**Gantry welding robot for stiffened steel panels**

**Who and why**
- Mid-size shipyards and steelwork shops weld stiffeners onto flat panels by hand, kneeling on the plate. Welders are scarce, and uneven welding bends the panels.
- They need a gantry welding robot: a portal that travels on rails over the panel and welds the stiffeners.
- We build 20 a year, each to order.

**The work**
- Panels up to 12 x 5 m, with stiffeners up to 180 mm high.
- Both fillets of a stiffener are welded at once.
- Panels lie on the shop's 150 mm timbers. The hall crane sets them down up to 50 mm out of place, with the machine parked clear.
- MAG welding with 1.2 mm wire at 300 A without a pause, and 40 hours of arc time between wire changes.
- Empty return over 12 m within 70 s.
- Each welding head takes a 10 kg tool on an ISO 9409-1-40-4-M6 flange.

**The site**
- A bay of 22 x 10 m, with 4.8 m clear under the crane.
- An existing shop floor: no pit and no continuous foundation.
- Delivery on ordinary trucks with a 13.6 x 2.4 m bed; erection with a 5 t hall crane.
- Supply: 380 V three-phase, 65 kW.
- Spatter and grinding dust all day.
- Others supply the fence and the floor cabinet with the plant control. They plug into our machine.

**Safety and service**
- Any place that staff must climb to has fixed access to ISO 14122, with guard rails at least 1.1 m high.
- Emergency stops are in reach from both long sides and wherever staff stand on the machine.
- The yard's fitters change motors and worn drive parts with hand tools. These are catalogue parts, and spares don't depend on one robot maker.

The designer's answer:

**Two torches on one stiffener**

Welding both fillets at once means two torches facing each other across a stiffener, moving together for 12 m. The long motion should be the portal's own travel, with the torches holding one pose. The heads then only have to find the seam, follow its errors and lift over obstacles.

I consider simple slides with a tilting torch. They weld straight fillets, but can't turn the torch round a stiffener's end or reach a cleaning station. I choose two six-axis arms hanging upside down, which leave the floor free for the crane. Finished arms would be the quick way, but they tie the spares to one robot maker. I build the arms round catalogue servos and reducers, and accept that they are the part of this machine with the most to prove.

Two trolleys could work on two stiffeners, but need a second drive and cable chain, and the torches would lose their fixed spacing. One trolley carries both arms, 1,000 mm apart, so each hangs 500 mm from the seam.

A lift axis loses too, because the seam always lies at nearly the same height. The arm's foot is at 2,325 mm and its shoulder 465 mm lower. With 12 mm plate on the timbers the seam is at 162 mm. The links are 650 and 700 mm long. With the elbow bent 43° in the welding pose, shoulder and wrist are 1,255 mm apart, 93% of full stretch. That is close to the limit. I estimate that a torch at 45° can't weld below about 65 mm, so the timbers are part of the machine's function.

**A track that suits an ordinary floor**

A 12 m panel plus room to park gives an 18 m track. The travel stroke is 14.47 m. Parked at the far end, the portal's rearmost edge clears a 12 m panel by about 0.9 m.

Profile guides on the floor would need a precise bed and would sit in the dust. I use crane rail with flat 280 mm wheels, on beams welded from plate. Each beam stands on seven sole plates, at most 3.2 m apart, levelled on jack screws, anchored and grouted. With about 23 kN on each wheel of the side nearer the trolley, and two wheels in one span, the beam alone (I = 122 x 10⁶ mm⁴) sags about 0.8 mm. The bed plate and rail reduce that.

The gauge is 7,400 mm and the wheelbase only 1,800 mm, so a drive on one side would skew the portal. Each side has its own servo, synchronised electrically. The racks lie outside the rails, away from spatter. Cam followers on eccentric posts guide the portal and set the pinions' mesh. Hooks reach under the rail head so that a buffer stop can't tip the portal.

I estimate 7.9 t moving. At 0.5 m/s² that asks 4.0 kN, plus about 0.8 kN of rolling drag. One 2 kW servo gives 6.4 N m x 64 / 0.0424 m, or about 9 kN after losses. That is ample, and the same motor drives the arms' shoulders, so one spare serves both. The pinion moves 267 mm a turn: 200 mm/s needs 2,880 rpm.

**A bridge that fits on a truck**

The girders are plate boxes, 300 x 430 mm, and stiffness sizes them. Half of a 1.9 t trolley at mid-span bends one girder 9,300 N x 7,400³ / (48 x 210,000 x 516 x 10⁶) = 0.7 mm. Girders and end ties form one welded frame, 7.84 x 2.29 m and about 3 t by its plate sizes. It fits the truck and the crane, and bolts onto four 300 mm square legs.

Machining the girder tops after welding would need a very large mill for 20 frames a year. Instead, the size 35 guide rails are aligned within 0.05 mm and bedded in 3 mm of resin. The cross drive gives 2.4 N m x 40 / 0.0318 m, about 2.7 kN after losses, against 1.9 kN for 1 m/s².

Wire, power sources and arm controllers ride on the trolley. With controllers on the floor, twelve arm motors' leads would run through two drag chains. Now the trolley's chain carries mains, control lines, work leads, gas and air; the floor chain adds an earth lead and the lines of the travel motors, switches and torch cleaners. At about 10 m/min, 1.2 mm wire uses 5.3 kg an hour, so a 250 kg drum lasts 47 hours. A walkway along one girder gives access to the wire drums.

**The arms**

The shoulder carries the worst load with the arm level. From estimated link masses and 10 kg at the flange, it is (21 x 0.3 + 16 x 0.65 + 7 x 1.05 + 2 x 1.35 + 10 x 1.44) x 9.81, or about 400 N m. The 121:1 cycloidal reducer and its servo give 600 N m rated and 1,500 N m peak. Eight M10 screws clamp the joint: 8 x 50 kN x 0.12 x 0.054 m holds about 2,590 N m by friction. A steel ring spreads their load on the aluminium. The elbow needs about 120 N m and has 240.

Base and turret are grey iron, because their weight doesn't load the shoulder. Upper arm, elbow, forearm and wrist are A356. At 40 arms a year sand casting suits them: hollow links, 1.5° draft and 3 mm of stock on machined faces. The twelve covers per machine come in five shapes, so I print them in PA12 instead of paying for moulds. The round elbow nose is turned.

The leads of the four outer motors run inside: through a tube on the first axis, a duct at the shoulder, the hollow upper arm, a rolling loop at the elbow and, for the wrist's two, the bore of the fourth axis. The torch cable stays outside, where it can be changed. A laminate sleeve insulates the torch, so welding current can't return through the arm's bearings.

A scanner on each column finds the panel. A seam sensor runs 54 mm ahead of each torch.

**Making, erecting and servicing**

The structure is laser-cut plate and sawn tube, drilled in jigs and welded. Only seats and holes that need it, such as the axle bores and the arm's seat on the column, are finished after welding. On site the order is track, end carriages, legs, bridge, walkway, trolley, then columns and arms. The ladder and its cage are welded on once the walkway is up.

The travel motors are under covers, each held by four M6 screws. The elbow motor is behind a hatch. The fourth axis motor is the awkward one: the nose and forearm must come off first, on six M6 screws.

**Check against the brief**

- Panel 12 x 5 m: met. The strokes are 14.47 and 5.56 m.
- Stiffeners 180 mm high, both fillets at once: met in the layout, which is drawn round a 210 mm stiffener.
- Panel 50 mm out of place: to be tested. Both sensors lead only when the portal welds one way along the track, so every run ends with an empty return.
- Crane access with the machine parked: met, with 0.9 m to spare.
- 300 A without a pause: to be tested. The gas-cooled neck has 141 mm² of copper, 2.1 A/mm²; its heat is the question. If the neck or its laminate jacket gets too hot, a water-cooled torch must take over.
- 40 hours of wire: met, 47 hours.
- Return over 12 m: met, about 60 s.
- 10 kg on the ISO flange: met only with the tool's centre of mass within 70 mm of the roll axis and 100 mm of the flange. The last axis is rated at 7 N m.
- Bay and height: met. The machine takes 18.2 x 8.8 m and is 4.29 m high.
- Existing floor: met in layout, with 14 anchored plates. The floor's strength must be checked at each site.
- Truck and crane: met; the bridge is the largest load.
- Supply: met at 300 A. Two arcs at 29 V take 17.4 kW, or about 22 kW from the mains at 80% efficiency; controllers and gantry drives add 11. With the sources at full rating there is no slack: sources, controllers and gantry drives add up to about 61 kW, and an allowance for losses and auxiliaries brings it to 65.
- Spatter and dust: to be tested. The oiled travel racks lie open; if grit clings to them they need covers, which aren't in the model.
- Plug-in floor cabinet: met, at one junction box.
- ISO 14122: met for the guard rails, the ladder gate and the fall protection, missed for the headroom, one toe board, the ladder's place and the trolley, and open for the walkway's width. Stanchions of 1,070 mm bring the handrail to 1,106 mm above the deck; with 1,060 mm it would be 4 short. The ladder gate is 600 mm high, so that its top bar is level with the handrail; at 540 mm it would be 54 short. A third bar halves the gap in it. The climb is 3.09 m, and above 3 m the ladder needs fall protection: a cage of three hoops and six straps, 0.7 m wide, runs from 2.25 m above the floor up to the handrail's height. The walkway's end away from the ladder has rails but no toe board; it needs one 150 mm high, like those along the sides. Behind the rungs a foot has only 45 mm at the walkway's last bracket and 70 mm at the track beam, where 150 to 200 mm are needed. The floor chain and its trough lie about 70 mm in front of the rungs, except with the portal at the end of the track where it doesn't park. The ladder, with its gate and cage, must stand further out and clear of the chain; its place has to be worked out. Both must be put right before delivery. The wire feeders and power sources lie 0.9 to 1.3 m beyond the walkway's rail, with no fixed access onto the trolley. That must be put right before delivery, by a railed platform on the trolley, with its own emergency stop, behind an interlocked gate in the walkway's rail. The platform's place beside the drums and its weight have to be worked out. Under the crane the walkway has 4.80 - 3.09 = 1.71 m of headroom and the trolley's deck 1.78 m, where 2.1 m are needed. The buyer has yet to say whether an interlock can keep the crane away while anyone is up there; without one, both must come lower. Between its toe boards the walkway is 531 mm wide, under the usual 600: the risk assessment must justify that for occasional use, or the brackets must grow.
- Emergency stops: met within 2 m on the walkway, missed on the trolley and, until the pull cords are in the parts list, on both long sides. One is on each leg and two are on the walkway; the ladder gate also stops the machine. They travel with the portal and can be 15 m from someone at the track's end. So two pull-cord stops must go with each machine, one for the fence on each long side. Each cord runs the track's full 18 m and is wired into the floor cabinet's stop circuit. The model and its parts list don't have them yet.
- Motors and worn drive parts with hand tools: missed for the travel wheels, the first axis's gears and the bonded bearings, otherwise to be tested on the first machine. Motors, reducers, belts, racks and bearings are catalogue parts. The travel wheels and the first axis's gear pair are not, so the catalogue target is missed there; that axis's larger gear is also shrunk on. The wrist and forearm support bearings are bonded in, so those are a bench job. Catalogue wheels and gears must take over, with the larger gear clamped instead of shrunk on; the carriages' height and the gears' centre distance then have to be worked out again. For the bonded bearings I ask the buyer: may the yard swap the whole forearm with its nose, on the six M6 screws, and leave the bearings to a workshop?

The model that follows doesn't have the trolley platform, the missing toe board, the ladder's new place, the pull cords or the catalogue wheels and gears yet. I hold back its release for the platform, the toe board, the ladder, the headroom, the walkway's width and the pull cords, and also for the wheels, the gears and the buyer's answer on the bearings, because the carriages, the turret's casting and the forearm depend on them.

design.py (build123d, millimetres) builds the pieces and their assembly, and ends with product, the parts list, where each made piece names the folder of its shop programs. Part 1 of 6:

FILE: design.py
"""Rail-travelling welding gantry with one cross trolley and two inverted six-axis arms."""

import math
from bisect import bisect
from collections import defaultdict
from functools import cache, wraps
from itertools import accumulate
from types import SimpleNamespace as Sizes

from build123d import *


X, Y, Z = Vector(1, 0, 0), Vector(0, 1, 0), Vector(0, 0, 1)
BOTH = (1, -1)


def grid(dx, dy, x=0, y=0):
    """The corners of a rectangle; a pair where one side is 0."""
    return list(dict.fromkeys((x + i * dx / 2, y + j * dy / 2) for i in BOTH for j in BOTH))


def row(count, pitch):
    return [(k - (count - 1) / 2) * pitch for k in range(count)]


def ring(d, count, start=0):
    turns = [math.radians(start + 360 * k / count) for k in range(count)]
    return [(d / 2 * math.cos(t), d / 2 * math.sin(t)) for t in turns]


# ---------------------------------------------------------------- sizes: fasteners and stock
PITCH = {3: 0.5, 4: 0.7, 5: 0.8, 6: 1, 8: 1.25, 10: 1.5, 12: 1.75, 16: 2, 20: 2.5, 24: 3}
TAP_DRILL = {3: 2.5, 4: 3.3, 5: 4.2, 6: 5, 8: 6.8, 10: 8.5, 12: 10.2, 16: 14, 20: 17.5}
CLEAR = {3: 3.4, 4: 4.5, 5: 5.5, 6: 6.6, 8: 9, 10: 11, 12: 13.5, 16: 17.5, 20: 22}
HEAD = {3: 5.5, 4: 7, 5: 8.5, 6: 10, 8: 13, 10: 16, 12: 18, 16: 24, 20: 30}  # ISO 4762, class 12.9, all set in thread locker
HEX_KEY = {3: 2.5, 4: 3, 5: 4, 6: 5, 8: 6, 10: 8, 12: 10, 16: 14, 20: 17}
HEAVY, THICK, BOLTED, PLATE, WEB, RIB, THIN = 25, 20, 18, 15, 12, 10, 6  # steel plate
STOCK, DRAFT, LEAD_IN = 3, 1.5, 0.5  # castings: machining stock, degrees of draft, chamfer at each seat
TERMINAL_T, TERMINAL_L = 2, 22  # ring terminals of the earth leads
WELD_GAP = 0.5  # of a tube in its hole in a weldment
PILOT_PLAY = 0.04  # comes off each spigot
O_CORD, O_GROOVE = 2, (2.8, 1.5)  # O-rings round a spigot: squeezed 25%, groove filled 75%
SHRINK = 0.04  # the J1 gear is shrunk on, at 150 C
PUSH_FIT, KEY_PLAY = 0.01, 0.04  # come off keyed shafts, and off their keys: DIN 6885, h9 in a D10 keyway
KEY_H = 5  # half of it stands out of the shaft
EDGE_BREAK = 0.3  # ground by hand on the open cut edges of large pieces
SEAT_GRIP = 0.02  # comes off each bearing's bore in a housing, N7
BOND_GAP = 0.02  # is added to the seat of a thin ring that is set in retaining compound, so that its bearing keeps its clearance
DOWELS = {"rack": (10, 40), "column": (10, 40), "foot": (8, 30), "swing stop": (12, 24), "stop": (12, 30)}  # the stops' pins are hardened
DIAMOND_PINS = {"hub": (10, 24), "wrist": (4, 14)}  # a reducer's spigot centres its link, one pin clocks it, and the screws' grip drives it
DIAMOND_LAND, DIAMOND_FLANK = 0.2, 30  # of the diameter; degrees
SHANK_GRIP = 0.02  # a stop pin, and a diamond pin's shank, p6 in H7

# ---------------------------------------------------------------- sizes: track
GAUGE = 7400
TRACK_MID, SECTION_L, END_SECTION_L, SECTIONS = 6850, 3200, 2600, 4
TRACK_L = SECTION_L * SECTIONS + 2 * END_SECTION_L
BEAM_W, BEAM_H, BEAM_BOLTS = 300, 240, grid(160, 110)
BEAM_WEB_H = BEAM_H - 2 * PLATE
SOLE_L, SOLE_W, ANCHORS = 200, 420, grid(0, 360)
GROUT, JACK_SCREWS = 10, grid(120, 360)[::3]  # the track is levelled on its jack screws, then grouted
BEAM_Z = GROUT + THICK
BED_L, BED_IN, BED_OUT = TRACK_L / 3, 115, 145
BED_Z = BEAM_Z + BEAM_H + THICK
RAIL_H, RAIL_HEAD, RAIL_FOOT, RAIL_TOE = 120, 70, 120, 22  # crane rail QU70, its head machined to h9
RAIL_TOP = BED_Z + RAIL_H
STOP_TUBE, STOP_H, STOP_IN = (150, 150, 8), 412, 85
VANE_REACH = 200  # 8 over the limit switch, which it trips 30 before the buffer touches
RAIL_L = TRACK_L / 2 - STOP_IN - STOP_TUBE[0] / 2
CLIP_Y, CLIP_H, CLIP_XS = 82, 38, [x + 350 for x in row(7, BED_L / 7)]
CLIP_SLOT = 10  # sets the gauge within 0.5; that and 10 K on the bridge spring the legs by 1.4, which asks 4 kN of the rollers
TRAVEL_RACK = Sizes(module=4, pitch=40 / 3, back=35, high=40, screw=12, sunk=13, key=12, end_screw=(16, 40), end_tap=36, washer=(52, 6))
CROSS_RACK = Sizes(module=3, pitch=10, back=26, high=30, screw=8, sunk=9, key=10, end_screw=(12, 30), end_tap=28, washer=(42, 5))
RACKS = {"travel": TRAVEL_RACK, "cross": CROSS_RACK}
RACK_L, RACK_Y, RACK_HOLE_IN, PINION_TEETH = 2000, 145, 12, 20
RACK_SCREWS, RACK_PINS = row(16, 125), row(2, 1750)  # each rack is set by a gauge from its rail, then pinned
FLOOR_TROUGH, FLOOR_TROUGH_L, FLOOR_TROUGH_Y, GLIDE_TUBE = (300, 160, 3), 4000, -GAUGE / 2 - 480, (50, 50, 3)
SUPPLY_AT, TROUGH_GAP = (TRACK_MID + 300, FLOOR_TROUGH_Y - 350), 600
SUPPLY_BOX, INLET_SCREWS, SIGNAL_PLUGS = (200, 220, 260), grid(104, 104), grid(124, 100)
TOW_L, TOW_X, TOW_Z, TOW_EARTH, TOW_CHAIN = 530, -150, 568, 100, 380  # the arms that tow the drag chains
CHAIN_BAND, CHAIN_MID, CHAIN_END_L, CHAIN_FOOT, CHAIN_SCREWS = 44, 26, 70, 7, grid(110, 40)
FLOOR_ANCHOR, BRIDGE_ANCHOR = 60, 3100  # where each chain is fixed, along its trough
TROLLEY_LINES = {"control": 16, "mains A": 24, "mains B": 24, "air": 8, "gas": 10, "work A": 18, "work B": 18}  # side by side, by diameter
FLOOR_LINES = {"earth": 6, "near motor": 12, "cleaner air": 8, "switches": 10, **TROLLEY_LINES, "far motor": 12}

# ---------------------------------------------------------------- sizes: end carriages
CAR_L, CAR_W, CAR_Z, CAR_H, CAR_GAP = 2300, 400, 450, 280, 170
CAR_TOP = CAR_Z + CAR_H + THICK
CAR_WEB_Y = CAR_GAP / 2 + PLATE
CAR_RIBS = row(4, 495)
WHEEL_D, WHEEL_W, WHEELBASE = 280, 100, 1800
AXLE_Z, AXLE_HEAD, KEEPER_SCREWS = RAIL_TOP + WHEEL_D / 2, (120, 12), grid(94, 0)
BEARINGS = {"22212": (60, 110, 28), "6810": (50, 65, 7), "6811": (55, 72, 9), "608": (8, 22, 7), "RA11008": (110, 126, 8)}
AXLE_D, AXLE_SEAT = BEARINGS["22212"][0] + 0.02, BEARINGS["22212"][0] + 0.05  # the seats are bored in line after welding
DRIVE_TUBE, DRIVE_BOX_H, DRIVE_BOX_Y = (400, 500, 12), CAR_TOP - CAR_Z, 50
DRIVE_X = (CAR_L + DRIVE_TUBE[0]) / 2
PINION_Y = RACK_Y + PINION_TEETH * TRAVEL_RACK.pitch / math.tau
COVER_T, COVER_H, COVER_Z, COVER_SCREW_Z, COVER_SCREWS = 2, 490, CAR_TOP, CAR_TOP + 22, grid(260, 0)
COVER_TAB, COVER_HANDLES = 40, grid(0, 320)
COVER_X, COVER_Y = DRIVE_TUBE[0] / 2 - 3, DRIVE_TUBE[1] / 2 - 3  # the cover stands on the box's rim
COVER_FOLD = [(-COVER_X - COVER_T / 2, -COVER_Y), (COVER_X, -COVER_Y), (COVER_X, COVER_Y - COVER_T / 2)]
DRIVE_PORT, DRIVE_PORTS, DRIVE_PORT_Z = 25, grid(280, 0), 200
BUFFER_D, BUFFER_L, BUFFER_Z, BUFFER_PLATE = 100, 90, 590, 136
NOSE_TUBE, NOSE_TUBE_L, NOSE_SCREWS = (50, 100, 5), 130, grid(180, 76)
BUFFER_REACH = BOLTED + NOSE_TUBE_L + PLATE + BUFFER_L
TRAVEL_RANGE = [TRACK_MID - RAIL_L + CAR_L / 2 + BUFFER_REACH, TRACK_MID + RAIL_L - CAR_L / 2 - DRIVE_TUBE[0] - BUFFER_REACH]
ROLLER_D, ROLLER_W, ROLLER_STUD, ROLLER_SHANK, ROLLER_PITCH = 52, 24, 41, 20, 1.5  # KR52
ROLLER_POST_D, ROLLER_POST_L, ROLLER_PILOT, ROLLER_THROW = 68, 110, (36, 10), 1.5
HOOK_W, HOOK_SCREWS, HOOK_GAP, SWEEP_GAP = 80, grid(40, 0, 40, 72), 1, 0.5  # from the middle of the rail's top
ROLLER_Y = (RAIL_HEAD + ROLLER_D) / 2 + 0.1
POST_TUBE, POST_H, POST_XS, POST_Y = (80, 80, 6), 550, (-340, 280), 60
POST_SCREWS, VALVE_SCREWS, VALVE_Z = grid(120, 120), grid(0, 244), 300
TRAY, TRAY_Y, TRAY_Z = (100, 70, 3), -30, 840
OILER_AT, OILER_SCREWS, OIL_PORT = (0, -150), grid(130, 0), (110, RACK_Y - DRIVE_BOX_Y)

# ---------------------------------------------------------------- sizes: legs, bridge, walkway
LEG_X, LEG_TUBE = 850, (300, 300, 8)
GIRDER_Z, GIRDER_L, GIRDER_W, GIRDER_H = 2500, 7840, 300, 430
LEG_L = GIRDER_Z - CAR_TOP - 2 * THICK - HEAVY
LEG_FLANGE, LEG_BOLTS = (500, 400), grid(410, 130) + grid(0, 344)
GUSSET, GUSSET_Y, LEG_PORT, LEG_PORT_Z, CABLE_PORT = (95, 220), 122, 50, 130, 100
BUTTON_Z, BUTTON_SCREWS = 600, grid(0, 88)
GIRDER_TOP, GIRDER_WEB_H, GIRDER_WEB_X = GIRDER_Z + GIRDER_H, GIRDER_H - 2 * PLATE, GIRDER_W / 2 - 5
DIAPHRAGM_YS = row(9, 978.5)
TIE_TUBE = (200, 400, 8)
TIE_TOP = GIRDER_Z + (GIRDER_H + TIE_TUBE[1]) / 2
TERMINAL_BOX, TERMINAL_SCREWS = (240, 100, 70), grid(0, 128)
LUG_YS, LUG_Z = (-1690, 2250), 2660
BRACKET_YS = [-3850, *row(5, 1320), 3850]
WALL_PLATE, WALL_PLATE_Z = (110, 315), 2600
WALL_SCREWS = [(u, v) for u in (-42, 42) for v in (25, 155, 275)]
BRACKET_TUBE, BRACKET_L = (50, 120, 4), 623
BRACE_DEEP, BRACE_RUN, BRACE_ANGLE = 55, 445, 23
PAD, PAD_SCREWS = (50, 130), grid(0, 96)
WALK_TUBE, WALK_L, WALK_XS = (50, 150, 4), GIRDER_L / 2, (-1035, -1615)  # two halves, which meet on the middle bracket: the saw takes 6 m
JOIST_TUBE, JOIST_YS, DECK_T = (50, 100, 3), [25, *row(17, 485)[9:]], 4
TOE_H, TOE_T = 150, 4
STANCHION, STANCHION_H, STANCHION_YS = (40, 4), 1070, [*row(10, 760)[5:], 3890]
KNEE_RAIL, KNEE_L, KNEE_ZS, HANDRAIL_TUBE = (22, 2), WALK_L - 10, (400, 730), (40, 40, 3)
WALK_Z, WALK_W = GIRDER_TOP - PLATE + THIN + WEB, WALK_XS[0] - WALK_XS[1]
RUNG_ZS = [CAR_TOP + RIB + HANDRAIL_TUBE[1] / 2 + 285 * k for k in range(-2, 9)]
RAIL_Z = WALK_Z + WALK_TUBE[1]
HANDRAIL_TOP = RAIL_Z + STANCHION_H + HANDRAIL_TUBE[1]
LADDER_W = 500
LADDER_XS = [sum(WALK_XS) / 2 + way * LADDER_W / 2 for way in BOTH]
STILE_L, STAY = HANDRAIL_TOP + 35 - RUNG_ZS[0] + HANDRAIL_TUBE[1] / 2, (40, 120)  # the stiles back the gate's hinge up to its top
CAGE_Z, CAGE_BAND, CAGE_STRAP_W, CAGE_X, CAGE_Y = 2250, 50, 40, 350, 700  # above heads on the floor; half its width and its depth inside
CAGE_HALF = [(258, -THIN / 2), (CAGE_X + THIN / 2, -THIN / 2), (CAGE_X + THIN / 2, -520), (170, -CAGE_Y - THIN / 2)]
CAGE_FOLD = CAGE_HALF + [(-x, y) for x, y in CAGE_HALF[::-1]]
CAGE_L = HANDRAIL_TOP - CAGE_Z
GATE_W, GATE_H, GATE_TUBE, GATE_Z, GATE_HINGE, GATE_STOP = 435, 600, 25, RAIL_Z + 500, 40, (36, 120)
WALK_BUTTON_Y, BUTTON_PLATE = 1900, (80, 120)

# ---------------------------------------------------------------- sizes: trolley and columns
TROLLEY_Y, ARM_SPACING = -1435, 1000
GUIDE_L, GUIDE_W, GUIDE_H, BLOCK_H = 6800, 34, 29, 48  # profile rail size 35
GUIDE_SCREWS = row(84, 80)
BEDDING, GUIDE_SHOULDER = 3, 4  # rails and blocks are lined up within 0.05 and bedded in resin: girders and deck are too large for the mill
RACK_Z, SEAT_W, RACK_SEAT_EDGE = GIRDER_TOP + THICK, 50, 9
GUIDE_Z = RACK_Z + BEDDING
BLOCKS, BLOCK_TOP, BLOCK_SCREWS = grid(2 * LEG_X, 1000), (100, 82), grid(82, 62)
TROLLEY_DECK, DECK_Z = (1830, 1400), GUIDE_Z + BLOCK_H + BEDDING
DECK_TOP = DECK_Z + THICK
DECK_BEAM_TUBE, DECK_BEAM_Y = (100, 150, 6), 635
CROSS_RACK_X, CROSS_RACK_YS = 725, row(3, RACK_L)
CROSS_PINION_X = CROSS_RACK_X - PINION_TEETH * CROSS_RACK.pitch / math.tau
CROSS_PLATE, CROSS_PLATE_SCREWS, MESH_SLOT = (140, 220), grid(90, 180), 6  # sets the pinion's mesh
CROSS_STOP_YS = (-3520, 3620)  # further toward the torch cleaners, so that both arms reach them
GUIDE_Y = sum(CROSS_STOP_YS) / 2  # midway between the stops, so that the blocks stay on their rails while the buffers give
CROSS_RANGE = [y - way * (BUFFER_L + TROLLEY_DECK[1] / 2) - TROLLEY_Y for way, y in zip((-1, 1), CROSS_STOP_YS)]
DOG_L, DOG_PAST = 120, 50  # trips the trolley's switch 30 before the buffers touch
BRIDGE_TROUGH, BRIDGE_TROUGH_X, BRIDGE_TROUGH_L = (250, 100, 3), 1060, 5900
BRIDGE_CHAIN_L = 3500  # half the stroke, the bend, the buffers' give and two spare links
CHAINS = {"floor": (FLOOR_TROUGH[0] - 10, FLOOR_LINES), "bridge": (BRIDGE_TROUGH[0] - 10, TROLLEY_LINES)}  # outside width, what it carries
SHELF, SHELF_Y, CONTROLLER, CONTROLLER_FEET = (640, 470), 840, (550, 420, 280), grid(590, 0)
HANGER, HANGER_Z, WINDOW, WINDOW_R = (360, 1290), 2680, 240, 15
HANGER_H = DECK_Z - HANGER_Z - THICK
COLUMN_PIPE, COLUMN_HEAD, COLUMN_BOLTS, COLUMN_FOOT = (219, 10), (330, 260), grid(270, 200), 280
MOUNT_Z = 2325
COLUMN_PINS, FOOT_STOCK, FOOT_ISLAND, FOOT_HOLDING = grid(270, 0), 2, 140, grid(60, 60)
COLUMN_L = HANGER_Z - MOUNT_Z - 2 * THICK
SCAN_BAR_T, SCAN_BAR_SCREWS, SCANNER_AT, SCANNER_TILT, SCANNER_SCREWS = 8, grid(140, 0), (-340, 8), 42, grid(74, 0)
DRUMS, FEEDERS, SOURCES, TROLLEY_BOX = grid(0, 560, -520), grid(0, 720), grid(0, 700, 480), (300, 0)
FEET = {"drum": ring(560, 2, 45), "feeder": grid(200, 0), "source": grid(0, 340), "box": grid(0, 260)}
SWITCH_SCREWS, TROLLEY_SWITCH, SWITCH_PORT, FOOT_PLATE, FEED_Z = grid(60, 0), (-750, 0), (-670, 0), 6, 120
TIMBER, WORK_T = 150, 12  # the work lies on timbers, which brings its fillets well within the arms' reach
WORK_AT, WORK_Z, WORK_PLATE, WORK_CLAMP_AT = (130, -950), TIMBER + WORK_T, (2150, 2260), (650, 135)
STIFFENER_L, STIFFENER_H, STIFFENER_YS, WORK_RIB_H, WORK_RIBS = 1280, 210, row(3, 750), 115, ((410, 1), (-50, -1), (-440, 1))

# ---------------------------------------------------------------- sizes: arm (z runs from the foot toward the tool)
SHOULDER_X, SHOULDER_Z, UPPER_L, FORE_L, FLANGE_L = 100, 465, 650, 700, 88
RANGES = [(-180, 180), (-105, 145), (-150, 163), (-270, 270), (-145, 145), (-360, 360)]  # of the bare arm; the controller keeps torch and scanner bar clear
OVERRUN = 3  # degrees from each end of J1, J2 and J3 to its hard stop, which is also the datum for mastering
STOP_PINS, STOP_DEEP, STOP_GROOVE = {"J2": (107, 200), "J3": (102, 180)}, 20, (14, 8)  # radius, and degrees from z toward x
SWING_PIN_Z, SWING_PIN_R, SLIDER, SLIDER_AT, SLIDER_SCREWS, SLIDER_TRAVEL = 213, 93, (30, 104), (-134, 0, 195), grid(0, 30), 18
SHOULDER_SCREW, SLIDER_PLAY = (12, 25, 10, 16), 0.3  # ISO 7379: shoulder and its length, thread and its length
POSES = {"A": (84, -88, 131, 12, 59, 0), "B": (90, -88, 128, 0, 62, 0)}
BASE_D, BASE_H, BASE_DECK, FOOT_T, FOOT_BLOCK, FOOT_BOLTS = 212, 200, 165, 24, 50, grid(200, 200)
FOOT_PINS = grid(90, 230)  # reamed; two of them take dowels
BOX_X, BOX_W, BOX_H = -190, 146, 197
BOX_WALL = 12  # closes the connector box where it stands out past the column's foot
PANEL, PANEL_T, PANEL_Z, PANEL_SCREWS = (136, 184), 4, 98, grid(120, 166)
HOOD_Y, HOOD_H, HOOD_CUT, HOOD_SCREWS = -24, 122, (35, 112), grid(32, 130)  # Han 24 B
ROUND_PLUGS, PLUG_H, PLUG_SCREWS = grid(0, 104, 28), 50, grid(38, 0)
EARTH_AT = (BOX_X + 24, 0, BOX_H)
BOARD, BOARD_Y, BOARD_SCREWS, STANDOFF_D, STANDOFF_L, BOARD_T = (44, 68), 24, grid(34, 58), 4.2, 12, 1.6
BATTERY_CASE, BATTERY_SCREWS, BATTERY_PORT = (30, 62, 34), grid(40, 0), 8
J1_Z, J1_CARRIER_Z = 225, 185
TURRET_D, TURRET_Z, TURRET_TOP = 210, 202, 295
SWING_MODULE, SWING_TEETH, SWING_BACKLASH, SWING_FACE, SWING_Z = 1.5, (48, 96), 0.08, 14, 250
SWING_ANGLE, SWING_MOTOR_Z, SWING_BEARING_Z, SWING_KEY = 120, 298, 272, 8
SWING_PINION_W, SWING_HUB_D, SWING_HUB_L, SWING_SET_SCREW = SWING_FACE + 8, 40, 14, (5, 8)
SHAFT_SEAL, SHAFT_SEAL_Z = (50, 62, 7), 280
SWING_MOTOR = ring(SWING_MODULE * sum(SWING_TEETH), 1, SWING_ANGLE)[0]
SWING_BOSS = (SWING_MOTOR[0], 150, SWING_MOTOR_Z - 31)  # the end of the motor's shelf
SHOULDER_R, ELBOW_HUB_R = 125, 95
CHEEK_Y, ARM_IN, ARM_OUT, HUB_WALL = -105, -108, -180, 20
CARRIER_Y = ARM_IN - 4
J2_Y, J2_MOTOR_Y, J3_Y, J3_MOTOR_Y = -65, 30, -70, -36
GREASE_PORTS = [(52, 42), (26, 61)]  # in and out of the gear chamber
DRAIN_ANGLE, DRAIN_Z = 195, 255
J2_GREASE_PORTS, J3_GREASE_PORTS = grid(142, 0), grid(0, 94)
HUB_O_RINGS = {"J2": 126, "J3": 84}  # seal the faces of the reducers' outputs
BOLT_RING_W, BOLT_RING_T = 21, 4  # steel rings spread the hub screws' load on the casting
ARM_HOLDING, ELBOW_HOLDING = grid(70, 300, 0, 330), ring(123, 4)  # holes for the machining fixtures
LEAD_PORT = (25, 345)
DUCT_AT, DUCT_Y, DUCT_H, DUCT_SCREWS = (28, 310), -190, 32, ring(58, 3, 125)
GUARD_T, GUARD_L, GUARD_X, GUARD_Z, GUARD_SCREWS = 3, 270, -100, 564, grid(70, 0, 0, -82)
GUARD_FOLD = [(GUARD_T / 2, -28), (GUARD_T / 2, 0), (120, 0), (150, -30)]
SHOULDER_CAP = Sizes(d=216, mouth=176, high=7, screws=ring(196, 4, 0))
ELBOW_CAP = Sizes(d=164, mouth=128, high=14, screws=ring(146, 4, 45))
LOOP_R, LOOP_PORT, LOOP_ARC = 76.5, 20, 370  # the harness's loop round the J3 reducer
DUCT_PORT, ELBOW_CUP, FELT_T = 56, 178, 4  # felt rings close the 3 mm gaps that the harness crosses
EGG_R, EGG_LONG, EGG_WALL, EGG_FRONT = 125, 190, 8, 100
EGG_PORT, EGG_PORT_AT, EGG_SCREW_AT = 18, (13, 220), (25, 255)  # outlet and clip screw for a user's cable: degrees off the egg's tail, and round it
HATCH_D, HATCH_Y, HATCH_SCREWS = 164, 88, ring(150, 4, 45)
NOSE_PILOT, NOSE_BACK, NOSE_END, NOSE_BOLTS, NOSE_BOLT_Z = 178, 96, 194, ring(192, 6), 108
J4_Z, J4_SCREW_Z, FOREARM_Z, NOSE_END_R = 150, 135, 196, 68
FORK_GAP, FORK_DEPTH, FORK_Y = 70, 95, 50
BELT_PITCH, BELT_W, SMALL_PULLEY, LARGE_PULLEY, PULLEY_W, PULLEY_Z = 3, 9, 30, 48, 11.4, 5  # HTD 3M
J4_CENTRES, J5_CENTRES, J6_CENTRES = 62.5, 210, 135
MOTOR_WINDOW, HAND_HOLE = 48, 32  # each window runs on over the two motors' plugs
MOTOR_PLATE_T, MOTOR_PLATE_SCREWS = 4, grid(0, 60)
WRIST_COVER = Sizes(r=44, long=206, high=22, wall=2.5, screws=[(-240, 0), *grid(0, 60, -68)])
WRIST_R, WRIST_Y, WRIST_NOSE_D, J5_Y, J5_SCREW_Y, J6_Z = 40, 34, 66, 42, 23, 62
TRUNNION_BORE, TRUNNION_SCREWS, TRUNNION_SCREW_Z = 36, ring(45, 3, 90), 8
MITRE_MODULE, MITRE_TEETH, MITRE_BACK, MITRE_SCREW_Z = 1.25, 20, 24, 19

# Sections across each link: along it, from and to across it, from and to along the mould's pull, fullness.
UPPER_ROWS = [(30, -100, 100, -33, 33, 5), (100, -86, 86, -33, 33, 5), (180, -78, 78, -33, 33, 5), (330, -73, 73, -33, 33, 5),
              (480, -72, 72, -33, 33, 5), (570, -78, 78, -33, 33, 5), (635, -85, 85, -33, 33, 5)]
FORE_ROWS = [(186, -67, 67, -67, 67, 2), (220, -60, 60, -60, 60, 2), (270, -48, 48, -48, 48, 2), (340, -44, 44, -44, 44, 2),
             (410, -44, 44, -44, 44, 2.2), (480, -60, 60, -51, 51, 4), (600, -60, 60, -52, 52, 4.5), (690, -60, 60, -52, 52, 4.5),
             (752, -60, 60, -52, 52, 4.5)]
FORE_ROOM = [(206, -34, 34, -34, 34, 2), (250, -41, 41, -41, 41, 2), (340, -36, 36, -36, 36, 2), (410, -36, 36, -36, 36, 2.2),
             (480, -43, 43, -42, 42, 5), (596, -43, 43, -42, 42, 5)]

# ---------------------------------------------------------------- sizes: torch
SENSOR_D, SENSOR_L, SENSOR_SCREWS = 76, 62, grid(56, 0)
TOOL_SCREWS = ring(40, 4, 45)  # ISO 9409-1-40-4-M6
TORCH_X, TORCH_Z, SLEEVE_D, SLEEVE_L, SLEEVE_SHOULDER = -178, 50, 40, 160, (46, 8)
TORCH_ARM_Z, TORCH_ARM_T, TORCH_ARM_L = FLANGE_L + SENSOR_L, 12, 130
CLAMP_Z, CLAMP_T, CLAMP_SCREWS = TORCH_ARM_Z + TORCH_ARM_T, 15, grid(24, 0, -126)
PINCH_Y, PINCH_W = 36, 32
SEAM_LEAD, SEAM_SIDES, SEAM_SCREWS = 54, {"A": -1, "B": 1}, grid(28, 0)  # the sensor runs ahead along the seam while the torch hangs under the wrist
BODY_D, BODY_L, BODY_COLLAR, FERRULE_L, BOOT_L = 28, 180, (34, 10), 30, 50
NECK, NECK_L, NECK_IN = (18, 3), 165, 25  # gas-cooled, for 300 A without a pause
HOLDER_L, HOLDER_IN, HOLDER_COLLAR, TIP_L, TIP_IN = 75, 12, 17, 22, 8
HOLDER_Z = BODY_L - NECK_IN + NECK_L - HOLDER_IN
BUSH_L, BUSH_COLLAR, BUSH_THREAD, RUN_OUT = 36, 6, 16, 4
NOZZLE_D, NOZZLE_L, NOZZLE_THREAD, NOZZLE_PITCH, NOZZLE_GRIP = 29, 72, 24, 1.5, 16
JACKET, JACKET_SEAT, JACKET_Z = (26, 2), 21.8, SLEEVE_L + BODY_COLLAR[1]

# ---------------------------------------------------------------- sizes: bought drives
SOCKET_AT = 0.7  # of the length, from the flange
SERVOS = {  # by frame size; z = 0 is the flange face, the shaft points to +z
    130: Sizes(long=160, flange=12, spigot=110, circle=145, screw=8, shaft=22, out=55, key=8, key_l=22, corner=165, rating="2 kW 6.4 Nm 12 A", grams=(5400, 2000, 900, 200)),
    100: Sizes(long=215, flange=10, spigot=95, circle=115, screw=8, shaft=19, out=55, key=6, key_l=36, corner=135, rating="1.5 kW 4.8 Nm 9 A", grams=(3700, 1400, 700, 200)),
    80: Sizes(long=125, flange=8, spigot=70, circle=90, screw=5, shaft=19, out=35, key=6, key_l=22, corner=102, rating="750 W 2.4 Nm 4 A", grams=(1900, 700, 400, 100)),
    40: Sizes(long=90, flange=6, spigot=30, circle=46, screw=4, shaft=8, out=17, key=0, corner=54, rating="150 W 0.48 Nm 1.6 A", grams=(390, 130, 100, 30))}  # short shaft
REDUCERS = {  # steps are (diameter, from, to) toward the output; z = 0 is the case's seat; bolts are (thread, pattern, grip or depth)
    "J1": Sizes(case=[(150, -18, 0), (181, 0, 18), (150, 18, 28)], output=[(128, -18, -10), (144, -10, 22), (140, 22, 40)],
                input=[(50, -63, -25), (58, -25, -8), (66, -8, 2)], bore=42, ratio=35.57,
                case_bolts=(8, ring(166, 6, 30), 18), output_bolts=(8, ring(110, 6), 18), grams=(2200, 5500, 550)),
    "J2": Sizes(case=[(150, -23, 0), (183, 0, 18), (152, 18, 36)], output=[(128, -23, -12), (142, -12, 28), (138, 28, 47)],
                input=[(38, -75, -32), (18, -32, 15), (24, 15, 25)], bore=0, ratio=121,
                case_bolts=(8, ring(168, 16), 18), output_bolts=(10, ring(108, 8, 22.5), 18), pins=("hub", ring(108, 2)), grams=(2400, 6500, 350)),
    "J3": Sizes(case=[(110, -18, 0), (133, 0, 15), (112, 15, 30)], output=[(90, -18, -10), (102, -10, 24), (94, 24, 42)],
                input=[(32, -28, 6), (14, 6, 16), (20, 16, 24)], bore=0, ratio=126,
                case_bolts=(5, ring(123, 16, 11.25), 15), output_bolts=(8, ring(68, 6), 17), pins=("hub", ring(68, 2, 90)), grams=(1500, 2200, 170)),
    "J4": Sizes(case=[(85, 0, 25)], output=[(62, 6, 20), (54, 20, 26), (110, 26, 46), (50, 46, 49)],
                input=[(30, -62, 8), (44, 8, 18), (30, 18, 40)], bore=21, ratio=-50,
                case_bolts=(5, ring(74, 4, 45), 12), output_bolts=(5, ring(101, 6), 20), grams=(500, 900, 250)),
    "J5": Sizes(case=[(76, -8, 0), (60, 0, 6)], output=[(52, -5, 3), (44, 3, 11)],
                input=[(8, -24, -3), (18, -3, 1)], bore=0, ratio=-80,
                case_bolts=(3, ring(68, 8, 22.5), 8), output_bolts=(4, ring(26, 4, 45), 9), pins=("wrist", ring(26, 2)), grams=(190, 200, 16)),
    "J6": Sizes(case=[(48, -18, 0), (66, 0, 10)], output=[(42, -12, 6), (38, 6, 11), (50, 11, 26)],
                input=[(8, -52, -9), (24, -9, -1)], bore=0, ratio=-50,
                case_bolts=(3, ring(58, 4, 45), 10), output_bolts=(6, TOOL_SCREWS, 10), grams=(220, 260, 40)),
    "travel": Sizes(case=[(140, -190, -15), (190, -15, 0), (130, 0, 20), (104, 20, 95)], output=[(110, -120, -30), (55, -30, 118), (40, 118, 157)],
                    input=[(40, -182, -128), (20, -128, -110), (30, -110, -90)], bore=0, ratio=64, square=142, servo=130,
                    case_bolts=(10, ring(165, 4, 45), 15), output_bolts=None, grams=(12000, 6500, 500)),
    "cross": Sizes(case=[(112, -140, -12), (152, -12, 0), (110, 0, 20), (70, 20, 49)], output=[(88, -90, -24), (40, -24, 58), (32, 58, 87)],
                   input=[(34, -134, -98), (16, -98, -84), (24, -84, -68)], bore=0, ratio=40, square=115, servo=80,
                   case_bolts=(8, ring(130, 4, 45), 12), output_bolts=None, grams=(5700, 3000, 300))}


# ================================================================ features
CUTS, MACHINED = [], {}


def piece(make):
    """Builds a piece once, and keeps the list of its drilled and milled features under MACHINED."""
    @cache
    @wraps(make)
    def built(*sizes):
        first = len(CUTS)
        part = make(*sizes)
        MACHINED[id(part)] = CUTS[first:]
        return part
    return built


def on(at, out=Z, x=None):
    """The plane of a face at that point, looking out of the metal."""
    return Plane(origin=at, z_dir=out, x_dir=x if x is not None else Y if abs(out.X) > 0.9 else X)


def top(z):
    return on((0, 0, z))


def under(z=0):
    return on((0, 0, z), -Z)


def outline(points, plane=Plane.XY):
    return plane * Face(Wire.make_polygon([(*p, 0) for p in points]))


def rounded_box(w, h, r, plane=Plane.XY):
    with BuildSketch(plane) as sketch:
        RectangleRounded(w, h, r) if r else Rectangle(w, h)
    return sketch.sketch


def teardrop(r0, r1, apart, plane=Plane.XY):
    """Two circles, the second that far along x, and their tangents."""
    sin = (r0 - r1) / apart
    cos = math.sqrt(1 - sin * sin)
    with BuildSketch(plane) as sketch:
        with BuildLine():
            near = ThreePointArc((r0 * sin, r0 * cos), (-r0, 0), (r0 * sin, -r0 * cos))
            far = ThreePointArc((apart + r1 * sin, -r1 * cos), (apart + r1, 0), (apart + r1 * sin, r1 * cos))
            Line(near @ 1, far @ 0)
            Line(far @ 1, near @ 0)
        make_face()
    return sketch.sketch


def spun(profile, plane=Plane.XY):
    """A solid of (radius, height) points about the plane's normal."""
    return plane * Solid.revolve(outline(profile, Plane.XZ), 360, Axis.Z)


def stepped(steps, chamfer=0, grow=0):
    """The (radius, height) line of (diameter, from, to) steps; chamfer breaks both ends, and is negative in a bore."""
    line = []
    for k, (d, z0, z1) in enumerate(steps):
        before, after = (steps[i][0] if 0 <= i < len(steps) else 0 for i in (k - 1, k + 1))
        line += [(d / 2 + grow, z0 + (grow if before > d else -grow)), (d / 2 + grow, z1 + (-grow if after > d else grow))]
    if chamfer:
        (r0, z0), (r1, z1) = line[0], line[-1]
        line = [(r0 - chamfer, z0), (r0, z0 + abs(chamfer)), *line[1:-1], (r1, z1 - abs(chamfer)), (r1 - chamfer, z1)]
    return line


def turn(outside, inside=None, plane=Plane.XY, mode=Mode.ADD):
    """Revolves the section between two (radius, height) lines, both rising."""
    inside = inside or [(0, outside[0][1]), (0, outside[-1][1])]
    CUTS.append(Sizes(kind="turned", outside=outside, inside=inside))
    add(spun([*outside, *inside[::-1]], plane), mode=mode)


def rod(d, z0, z1, plane=Plane.XY, mode=Mode.ADD):
    add(Solid.make_cylinder(d / 2, z1 - z0, plane.offset(z0)), mode=mode)


def block(w, h, z0, z1, r=0, at=(0, 0), plane=Plane.XY, mode=Mode.ADD):
    extrude(rounded_box(w, h, r, Plane(plane.location * Pos(*at, z0))), z1 - z0, dir=plane.z_dir, mode=mode)


def drafted(sketch, way, up, down, edge=0, mode=Mode.ADD, taper=DRAFT):
    """A cast block that narrows both ways from its sketch on the parting; edge rounds its two ends."""
    with BuildPart() as lump:
        for side, high in ((way, up), (-way, down)):
            if high:
                face = sketch.face()
                extrude(face if face.normal_at().dot(side) > 0 else -face, high, taper=taper)
                if edge:
                    fillet(lump.faces().sort_by(Axis((0, 0, 0), side))[-1].edges(), edge)
    add(lump.part, mode=mode)


def bores(plane, points, profile):
    tool = spun(profile)
    add([tool.moved(plane.location * Pos(*p)) for p in points], mode=Mode.SUBTRACT)


def drilled(plane, points, d, depth, above=1):
    """Holes right through a wall of that depth."""
    CUTS.append(Sizes(kind="hole", plane=plane, points=points, d=d, depth=depth, through=True, thread=0, above=above))
    bores(plane, points, [(0, above), (d / 2, above), (d / 2, -depth - 0.5), (0, -depth - 0.5)])


def reamed(plane, points, d, depth, through=True):
    """H7 holes; a blind one is drilled 1 deeper and ends in the drill's point."""
    drill = depth + (not through)
    CUTS.append(Sizes(kind="hole", plane=plane, points=points, d=round(d - 0.2, 1), depth=drill, through=through, thread=0, above=1, ream=d))
    end = [(d / 2, -depth - 0.5), (0, -depth - 0.5)] if through else [(d / 2, -drill), (0, -drill - 0.3 * d)]
    bores(plane, points, [(0, 1), (d / 2, 1), *end])


def tapped(plane, points, thread, depth, through=False, pitch=None):
    """Tapped holes, coarse unless a pitch is given; a blind one is drilled three pitches deeper and ends in the drill's point."""
    d = thread - pitch if pitch else TAP_DRILL[thread]
    drill = depth if through else depth + 3 * (pitch or PITCH[thread])
    CUTS.append(Sizes(kind="hole", plane=plane, points=points, d=d, depth=drill, through=through, thread=thread, thread_depth=depth, fine=pitch, above=1))
    end = [(thread / 2, -depth - 0.5), (0, -depth - 0.5)] if through else [(thread / 2, -depth), (d / 2, -depth), (d / 2, -drill), (0, -drill - 0.3 * d)]
    bores(plane, points, [(0, 0.5), (thread / 2, 0.5), *end])


def seat(plane, d, depth, void=0, above=0, fit=False, points=((0, 0),)):
    """A milled round recess; void is what is open already, fit gives it a finish pass and a lead-in."""
    CUTS.append(Sizes(kind="seat", plane=plane, points=points, d=d, depth=depth, void=void, above=above, fit=fit))
    mouth = [(d / 2 + LEAD_IN, above), (d / 2, above - LEAD_IN)] if fit else [(d / 2, above)]
    bores(plane, points, [(0, above), *mouth, (d / 2, -depth), (0, -depth)])


def sealed_seat(plane, d, depth):
    """A spigot's seat, with an O-ring's groove round its mouth."""
    wide, deep = O_GROOVE
    seat(plane, d + 2 * wide, deep)
    seat(plane.offset(-deep), d, depth - deep, fit=True)


def faced(plane, d, void=0, stock=2 * STOCK + 1):
    """Takes the casting's stock off a round face."""
    seat(plane, d, 0, void, stock)


def pocket(plane, w, h, r, depth, above=0):
    CUTS.append(Sizes(kind="pocket", plane=plane, points=((0, 0),), w=w, h=h, r=r, depth=depth, above=above))
    block(w, h, -depth, above, r, plane=plane, mode=Mode.SUBTRACT)


def arc_groove(plane, r, wide, depth, start=0, sweep=360):
    """A milled groove about the plane's origin: all round, or with round ends about start and start + sweep."""
    CUTS.append(Sizes(kind="groove", plane=plane, points=(), r=r, d=wide, depth=depth, start=start, sweep=sweep, above=0))
    with BuildSketch(plane) as sketch:
        if sweep < 360:
            SlotArc(Edge.make_three_point_arc(*((*ring(2 * r, 1, start + f * sweep)[0], 0) for f in (0, 0.5, 1))), wide)
        else:
            Circle(r + wide / 2)
            Circle(r - wide / 2, mode=Mode.SUBTRACT)
    extrude(sketch.sketch, depth, dir=-plane.z_dir, mode=Mode.SUBTRACT)


def slots(points, travel, wide, t, angle=0):
    """Slots that are cut with a plate's outline."""
    with BuildSketch() as sketch, Locations(*points):
        SlotCenterToCenter(travel, wide, angle)
    extrude(sketch.sketch, t, dir=Z, mode=Mode.SUBTRACT)


def flank(plane, length, depth, stock=2 * STOCK):
    """Takes the stock off a wall that looks along the plane's x, with the side of an end mill."""
    CUTS.append(Sizes(kind="flank", plane=plane, points=grid(0, length), d=stock, depth=depth, above=0))
    block(stock, length, -depth, STOCK, at=(stock / 2, 0), plane=plane, mode=Mode.SUBTRACT)


def break_edges(*also):
    """Dresses what has been cut so far: both faces of a plate, or both ends of a section."""
    chamfer([*edges().filter_by(Plane.XY), *also], EDGE_BREAK)


def cut_out(points, d, t):
    """Round holes that are cut with a plate's outline."""
    bores(Plane.XY, points, [(0, 0), (d / 2, 0), (d / 2, t), (0, t)])


def hollow_section(size, length):
    """Rectangular tube (width, height, wall) or pipe (diameter, wall), along z."""
    with BuildSketch() as sketch:
        if len(size) == 3:
            w, h, wall = size
            RectangleRounded(w, h, 2 * wall)
            RectangleRounded(w - 2 * wall, h - 2 * wall, wall, mode=Mode.SUBTRACT)
        else:
            Circle(size[0] / 2)
            Circle(size[0] / 2 - size[1], mode=Mode.SUBTRACT)
    extrude(sketch.sketch, length)


def folded(middle, t, length):
    """Sheet bent along z, with an inside radius of one thickness; middle is its middle line."""
    with BuildSketch() as sketch:
        with BuildLine(mode=Mode.PRIVATE) as line:
            FilletPolyline(*middle, radius=1.5 * t)
        for edge in line.edges():
            left, right = ([edge @ f + (edge % f).cross(Z) * side * t / 2 for f in (0, 0.5, 1)] for side in BOTH)
            with BuildLine():
                for a, b, c in (left, right):
                    Line(a, c) if edge.geom_type == GeomType.LINE else ThreePointArc(a, b, c)
                Line(left[0], right[0])
                Line(left[2], right[2])
            make_face()
    extrude(sketch.sketch, length, dir=Z)


def gear_outline(module, teeth, backlash, z=0, depth=None):
    """Involute teeth of 20 degrees, the first on +x; depth is the module of their height where it differs."""
    depth, pitch_r, angle = depth or module, module * teeth / 2, math.radians(20)
    base, root, tip = pitch_r * math.cos(angle), pitch_r - 1.25 * depth, pitch_r + depth

    def point(r, k, side):
        lean = math.acos(min(base / r, 1))
        half = (math.pi * module / 2 - backlash) / (2 * pitch_r) + math.tan(angle) - angle - math.tan(lean) + lean
        turn_by = math.tau * k / teeth + side * half
        return Vector(r * math.cos(turn_by), r * math.sin(turn_by), z)

    edges = []
    for k in range(teeth):
        edges += [Edge.make_three_point_arc(*(point(r, k, -1) for r in (root, pitch_r, tip))), Edge.make_line(point(tip, k, -1), point(tip, k, 1)),
                  Edge.make_three_point_arc(*(point(r, k, 1) for r in (tip, pitch_r, root))), Edge.make_line(point(root, k, 1), point(root, k + 1, -1))]
    return Face(Wire(edges))


def keyway(d, key, z0, z1):
    """DIN 6885 keyway on +x of a bore."""
    block(d / 2 + 3, key, z0, z1, at=((d / 2 + 3) / 2, 0), mode=Mode.SUBTRACT)


def section(x, y0, y1, z0, z1, n):
    """A full ellipse across x, drafted from its widest line."""
    y, half, edges = (y0 + y1) / 2, (y1 - y0) / 2, []
    for high in (z1, z0):
        lean = math.tan(math.radians(DRAFT)) * abs(high)
        turns = [k * math.pi / 400 for k in range(401)]
        rise = [abs(math.sin(t)) ** (2 / n) if 0 < k < 400 else 0 for k, t in enumerate(turns)]
        fine = [Vector(x, y + (half - lean * r) * math.copysign(abs(math.cos(t)) ** (2 / n), math.cos(t)), high * r) for t, r in zip(turns, rise)]
        run = [0, *accumulate((b - a).length for a, b in zip(fine, fine[1:]))]
        spots = [(bisect(run, s := run[-1] * k / 12) - 1, s) for k in range(1, 12)]
        points = [fine[0], *(fine[i] + (fine[i + 1] - fine[i]) * ((s - run[i]) / (run[i + 1] - run[i])) for i, s in spots), fine[-1]]
        ways = [Vector(0, -lean, way * high).normalized() * (run[-1] / 12) for way in BOTH]
        edges.append(Edge.make_spline(points, ways, parameters=list(range(13)), scale=False))
    return Wire(edges)


def even(rows, count):
    """Rows at even steps, on curves that pass through the given ones and never overshoot them."""
    steps = [math.hypot(b[0] - a[0], max(abs(v - u) for u, v in zip(a[1:5], b[1:5]))) for a, b in zip(rows, rows[1:])]
    rates = [[(v - u) / h for u, v in zip(a, b)] for a, b, h in zip(rows, rows[1:], steps)]
    slopes = [rates[0], *([2 * p * q / (p + q) if p * q > 0 else 0 for p, q in zip(a, b)] for a, b in zip(rates, rates[1:])), rates[-1]]
    out = []
    for i in range(count):
        s, k = i * sum(steps) / (count - 1), 0
        while k < len(steps) - 1 and s > steps[k]:
            s, k = s - steps[k], k + 1
        t, h = s / steps[k], steps[k]
        out.append([(1 + 2 * t) * (1 - t) ** 2 * a + t * (1 - t) ** 2 * h * p + t * t * (3 - 2 * t) * b + t * t * (t - 1) * h * q
                    for a, b, p, q in zip(rows[k], rows[k + 1], slopes[k], slopes[k + 1])])
    return out


def flowing(rows, plane, count=20):
    """A smooth link lofted along the plane's x through its rows."""
    return Solid.make_loft([plane * section(*r) for r in even(rows, count)])


# ================================================================ track
@piece
def make_sole_plate():
    with BuildPart() as part:
        block(SOLE_L, SOLE_W, 0, THICK, 5)
        break_edges()
        cut_out(ANCHORS, CLEAR[20], THICK)
        tapped(top(THICK), JACK_SCREWS, 16, THICK, through=True)
    return part.part


@piece
def make_beam_flange(length=SECTION_L):
    with BuildPart() as part:  # the H-beam is welded from plate
        block(length - 2 * PLATE, BEAM_W, 0, PLATE)
        break_edges()
    return part.part


@piece
def make_beam_web(length=SECTION_L):
    with BuildPart() as part:
        block(length - 2 * PLATE, BEAM_WEB_H, 0, RIB)
    return part.part


def make_short_flange():
    return make_beam_flange(END_SECTION_L)


def make_short_web():
    return make_beam_web(END_SECTION_L)


@piece
def make_beam_end():
    with BuildPart() as part:
        block(BEAM_W, BEAM_H, 0, PLATE)
        break_edges()
        cut_out(BEAM_BOLTS, CLEAR[16], PLATE)
    return part.part


@piece
def make_beam_rib():
    with BuildPart() as part:
        block((BEAM_W - RIB) / 2, BEAM_WEB_H, 0, RIB)
    return part.part


RACK_XS = row(int(BED_L / RACK_L), RACK_L)


def on_racks(along):
    """The same holes in each rack of a rail bed."""
    return [(x + u, RACK_Y - TRAVEL_RACK.back + RACK_HOLE_IN) for x in RACK_XS for u in along]


@piece
def make_rail_bed():
    with BuildPart() as part:
        block(BED_L, BED_IN + BED_OUT, 0, THICK, at=(0, (BED_OUT - BED_IN) / 2))
        break_edges()
        tapped(top(THICK), [(x, side * CLIP_Y) for x in (0, *CLIP_XS) for side in BOTH], 16, THICK, through=True)
        tapped(top(THICK), on_racks(RACK_SCREWS), 12, THICK, through=True)
        reamed(top(THICK), on_racks(RACK_PINS), DOWELS["rack"][0], THICK)
    return part.part


STOP_STUD = on((0, STOP_TUBE[1] / 2, 60), Y)  # the track's earth


@piece
def make_track_stop():
    with BuildPart() as part:
        hollow_section(STOP_TUBE, STOP_H)
        tapped(STOP_STUD, [(0, 0)], 6, STOP_TUBE[2], through=True)
    return part.part


@piece
def make_switch_vane():
    """Caps the track stop."""
    with BuildPart() as part:
        block(STOP_TUBE[0] + VANE_REACH, STOP_TUBE[1], 0, RIB, 2 * STOP_TUBE[2], at=(VANE_REACH / 2, 0))
        break_edges()
    return part.part


@piece
def make_channel(size, length, anchor=0):
    """Cold-formed cable trough, open toward +y; a drag chain's end is screwed down at anchor."""
    w, h, wall = size
    with BuildPart() as part:
        block(w, h, 0, length, at=(0, h / 2))
        block(w - 2 * wall, h, 0, length, at=(0, h / 2 + wall), mode=Mode.SUBTRACT)
        break_edges()
        if anchor:
            tapped(on((0, wall, anchor), Y), CHAIN_SCREWS, 5, wall, through=True)
    return part.part


def make_floor_trough():
    return make_channel(FLOOR_TROUGH, FLOOR_TROUGH_L, FLOOR_ANCHOR)


def make_bridge_trough():
    return make_channel(BRIDGE_TROUGH, BRIDGE_TROUGH_L, BRIDGE_ANCHOR)


@piece
def make_glide_bar():
    """Carries the floor chain's upper run beyond its fixed end."""
    with BuildPart() as part:
        hollow_section(GLIDE_TUBE, FLOOR_TROUGH_L)
        break_edges()
    return part.part


def make_leg_tray():
    return make_channel(TRAY, 2 * (LEG_X - GUSSET[0]) - LEG_TUBE[0])


# ================================================================ end carriages
@piece
def make_carriage_top():
    with BuildPart() as part:
        block(CAR_L, CAR_W, 0, THICK)
        break_edges(*part.edges().filter_by(Axis.Z))
        tapped(top(THICK), [(side * LEG_X + u, v) for side in BOTH for u, v in LEG_BOLTS], 20, THICK, through=True)
        tapped(top(THICK), [(x + u, POST_Y + v) for x in POST_XS for u, v in POST_SCREWS], 10, THICK, through=True)
    return part.part


@piece
def make_carriage_web():
    axles = grid(WHEELBASE, 0, 0, AXLE_Z - CAR_Z)
    with BuildPart() as part:
        block(CAR_L - 2 * PLATE, CAR_H, 0, PLATE, at=(0, CAR_H / 2))
        break_edges()
        reamed(top(PLATE), axles, AXLE_SEAT, PLATE)
        tapped(top(PLATE), [(x + u, y + v) for x, y in axles for u, v in KEEPER_SCREWS], 10, PLATE, through=True)
    return part.part


HOOK_HOLES = [(side * u, v) for side in BOTH for u, v in HOOK_SCREWS]


@piece
def make_carriage_end():
    with BuildPart() as part:
        block(CAR_W, CAR_H, 0, PLATE, at=(0, CAR_H / 2))
        break_edges()
        tapped(on((0, BUFFER_Z - CAR_Z, PLATE)), NOSE_SCREWS, 12, PLATE, through=True)
        tapped(on((0, RAIL_TOP - CAR_Z, PLATE)), HOOK_HOLES, 12, PLATE, through=True)
    return part.part


@piece
def make_carriage_rib():
    with BuildPart() as part:
        extrude(outline([(0, 0), (20, 0), (CAR_W / 2 - CAR_WEB_Y, CAR_H), (0, CAR_H)]), RIB)
        break_edges()
    return part.part


def wheel_bore():
    _, outer, width = BEARINGS["22212"]
    return stepped([(outer - SEAT_GRIP, 0, width), (100, width, WHEEL_W - width), (outer - SEAT_GRIP, WHEEL_W - width, WHEEL_W)], -1)


@piece
def make_wheel():
    with BuildPart() as part:
        turn(stepped([(WHEEL_D, 0, WHEEL_W)], 3), wheel_bore())
    return part.part


@piece
def make_axle():
    head, thick = AXLE_HEAD
    with BuildPart() as part:
        turn(stepped([(head, -thick, 0), (AXLE_D, 0, 2 * CAR_WEB_Y + 2)], 1))
        drilled(under(-thick), KEEPER_SCREWS, CLEAR[10], thick)
    return part.part


@piece
def make_axle_spacer():
    length = (CAR_GAP - WHEEL_W) / 2 - 0.2
    with BuildPart() as part:
        turn(stepped([(72, 0, length)], 0.5), stepped([(BEARINGS["22212"][0] + 0.2, 0, length)], -1))
    return part.part

@piece
def make_drive_box():
    w, h, wall = DRIVE_TUBE
    with BuildPart() as part:
        hollow_section(DRIVE_TUBE, DRIVE_BOX_H)
        break_edges()
        for side in BOTH:
            tapped(on((side * w / 2, -DRIVE_BOX_Y, BUFFER_Z - CAR_Z), X * side), NOSE_SCREWS, 12, wall, through=True)
            tapped(on((side * w / 2, -DRIVE_BOX_Y, RAIL_TOP - CAR_Z), X * side, Y * side), HOOK_HOLES, 12, wall, through=True)
        drilled(on((0, h / 2, DRIVE_PORT_Z), Y), DRIVE_PORTS, DRIVE_PORT, wall)
    return part.part


@piece
def make_drive_floor():
    gearbox, centre = REDUCERS["travel"], (0, PINION_Y - DRIVE_BOX_Y)
    with BuildPart() as part:
        block(*DRIVE_TUBE[:2], 0, THICK, 2 * DRIVE_TUBE[2])
        break_edges()
        cut_out([centre], spigot("travel", "case", 2) + 0.4, THICK)
        tapped(on((*centre, THICK)), gearbox.case_bolts[1], 10, THICK, through=True)
        tapped(on((*OILER_AT, THICK)), OILER_SCREWS, 8, THICK, through=True)
        drilled(top(THICK), [OIL_PORT], 4.2, THICK)
    return part.part


@piece
def make_drive_cover():
    """One of the two folded halves, with two columns of vents."""
    wall = on((0, -COVER_Y - COVER_T, 0), -Y)
    with BuildPart() as part:
        folded(COVER_FOLD, COVER_T, COVER_H)
        break_edges(*part.edges().filter_by(Axis.Z).group_by(Axis.X)[0])
        with BuildSketch(wall):
            with Locations([(x, COVER_H / 2 + 10 + z) for x in row(2, 150) for z in row(12, 30)]):
                SlotOverall(70, 6)
            with Locations([(x, COVER_SCREW_Z - COVER_Z) for x, _ in COVER_SCREWS]):
                Circle(3.5)
        extrude(amount=-2 * COVER_T, mode=Mode.SUBTRACT)
        chamfer(part.faces().filter_by(Plane.XZ).sort_by(Axis.Y)[0].inner_wires().edges(), EDGE_BREAK)
    return part.part


@piece
def make_drive_lid():
    with BuildPart() as part:
        block(2 * COVER_X + COVER_T, 2 * COVER_Y + COVER_T, 0, COVER_T, 2 * COVER_T)
        break_edges()
    return part.part


@piece
def make_cover_tab():
    """Tacked on the drive box's rim with the cover in place."""
    with BuildPart() as part:
        block(COVER_TAB, COVER_TAB, 0, THIN, at=(0, COVER_TAB / 2))
        tapped(top(THIN), [(0, COVER_SCREW_Z - COVER_Z)], 6, THIN, through=True)
    return part.part


@piece
def make_rail_hook():
    """One of a pair ahead of each wheel: it sweeps the rail's top, and reaches under the head against tipping."""
    side, tip = RAIL_HEAD / 2 + 3, 20
    with BuildPart() as part:
        extrude(outline([(0.5, SWEEP_GAP), (side, SWEEP_GAP), (side, -31 - HOOK_GAP), (tip, -38 - HOOK_GAP), (tip, -60), (62, -60), (HOOK_W, 30), (HOOK_W, 100), (0.5, 100)]), PLATE, dir=Z)
        drilled(top(PLATE), HOOK_SCREWS, CLEAR[12], PLATE)
    return part.part


@piece
def make_buffer_back():
    with BuildPart() as part:
        block(220, 150, 0, BOLTED, 8)
        cut_out([(0, 0)], 20, BOLTED)  # vent
        drilled(top(BOLTED), NOSE_SCREWS, CLEAR[12], BOLTED)
    return part.part


@piece
def make_buffer_tube():
    with BuildPart() as part:
        hollow_section(NOSE_TUBE, NOSE_TUBE_L)
    return part.part


@piece
def make_buffer_rib():
    with BuildPart() as part:
        block(88, NOSE_TUBE_L, 0, RIB)
        tapped(top(RIB), SWITCH_SCREWS, 5, RIB, through=True)
    return part.part


@piece
def make_buffer_plate():
    with BuildPart() as part:
        block(BUFFER_PLATE, BUFFER_PLATE, 0, PLATE)
        tapped(top(PLATE), [(0, 0)], 12, PLATE, through=True)
    return part.part


@piece
def make_roller_plate():
    with BuildPart() as part:
        block(196, NOSE_TUBE_L, 0, THICK, 12)
        cut_out(grid(2 * ROLLER_Y, 0), CLEAR[20], THICK)
        seat(top(THICK), *ROLLER_PILOT, fit=True, points=grid(2 * ROLLER_Y, 0))
    return part.part


@piece
def make_roller_post():
    """The roller sits off its centre: turned by a bar in the cross hole, it sets the play on the rail and the pinion's mesh."""
    pilot, end = ROLLER_PILOT[0], ROLLER_POST_L + ROLLER_PILOT[1] - 1
    with BuildPart() as part:
        turn(stepped([(40, 0, 6), (ROLLER_POST_D, 6, ROLLER_POST_L), (pilot - PILOT_PLAY, ROLLER_POST_L, end)], 1))
        reamed(under(), [(ROLLER_THROW, 0)], 20, ROLLER_SHANK, through=False)
        tapped(under(ROLLER_SHANK + 1), [(ROLLER_THROW, 0)], 20, ROLLER_STUD - ROLLER_SHANK + 2, pitch=ROLLER_PITCH)
        tapped(top(end), [(0, 0)], 20, 33)
        drilled(on((0, ROLLER_POST_D / 2, 64), Y), [(0, 0)], 8, ROLLER_POST_D)
    return part.part


@piece
def make_post():
    with BuildPart() as part:
        hollow_section(POST_TUBE, POST_H)
        tapped(on((0, -POST_TUBE[1] / 2, VALVE_Z), -Y), VALVE_SCREWS, 6, POST_TUBE[2], through=True)
    return part.part


TOW_STUD = on((0, POST_TUBE[1] / 2, TOW_EARTH), Y, Z)
TOW_SEAT = on((0, POST_TUBE[1] / 2, TOW_CHAIN), Y, Z)


@piece
def make_tow_arm():
    with BuildPart() as part:
        hollow_section(POST_TUBE, TOW_L)
        break_edges()
        tapped(TOW_STUD, [(0, 0)], 6, POST_TUBE[2], through=True)
        tapped(TOW_SEAT, CHAIN_SCREWS, 5, POST_TUBE[2], through=True)
    return part.part


@piece
def make_post_plate():
    with BuildPart() as part:
        block(156, 156, 0, PLATE, 10)
        drilled(top(PLATE), POST_SCREWS, CLEAR[10], PLATE)
    return part.part


# ================================================================ legs and bridge
@piece
def make_leg():
    w, h, wall = LEG_TUBE
    with BuildPart() as part:
        hollow_section(LEG_TUBE, LEG_L)
        for side in BOTH:  # the oval cable ports are drilled round
            drilled(on((side * w / 2, 0, LEG_PORT_Z), X * side), [(0, 0)], LEG_PORT, wall)
        tapped(on((0, h / 2, BUTTON_Z), Y), BUTTON_SCREWS, 5, wall, through=True)
        drilled(on((0, h / 2, BUTTON_Z), Y), [(0, 0)], 16, wall)
    return part.part


@piece
def make_leg_flange():
    with BuildPart() as part:
        block(*LEG_FLANGE, 0, THICK, 10)
        break_edges()
        cut_out([(0, 0)], CABLE_PORT, THICK)
        drilled(top(THICK), LEG_BOLTS, CLEAR[20], THICK)
    return part.part


def gusset_outline(foot, high, nose=10):
    return outline([(0, 0), (foot, 0), (foot, nose), (nose, high), (0, high)])


@piece
def make_leg_gusset():
    with BuildPart() as part:
        extrude(gusset_outline(*GUSSET), WEB)
    return part.part


@piece
def make_girder_pad():
    with BuildPart() as part:
        block(*LEG_FLANGE, 0, HEAVY, 10)
        break_edges()
        cut_out([(0, 0)], CABLE_PORT, HEAVY)
        tapped(top(HEAVY), LEG_BOLTS, 20, HEAVY, through=True)
    return part.part


@piece
def make_girder_flange():
    with BuildPart() as part:
        block(GIRDER_W, GIRDER_L, 0, PLATE)
        break_edges()
        cut_out(grid(0, GAUGE), CABLE_PORT, PLATE)
    return part.part


@piece
def make_girder_web():
    with BuildPart() as part:
        block(GIRDER_L, GIRDER_WEB_H, 0, WEB, at=(0, GIRDER_WEB_H / 2))
        break_edges()
    return part.part
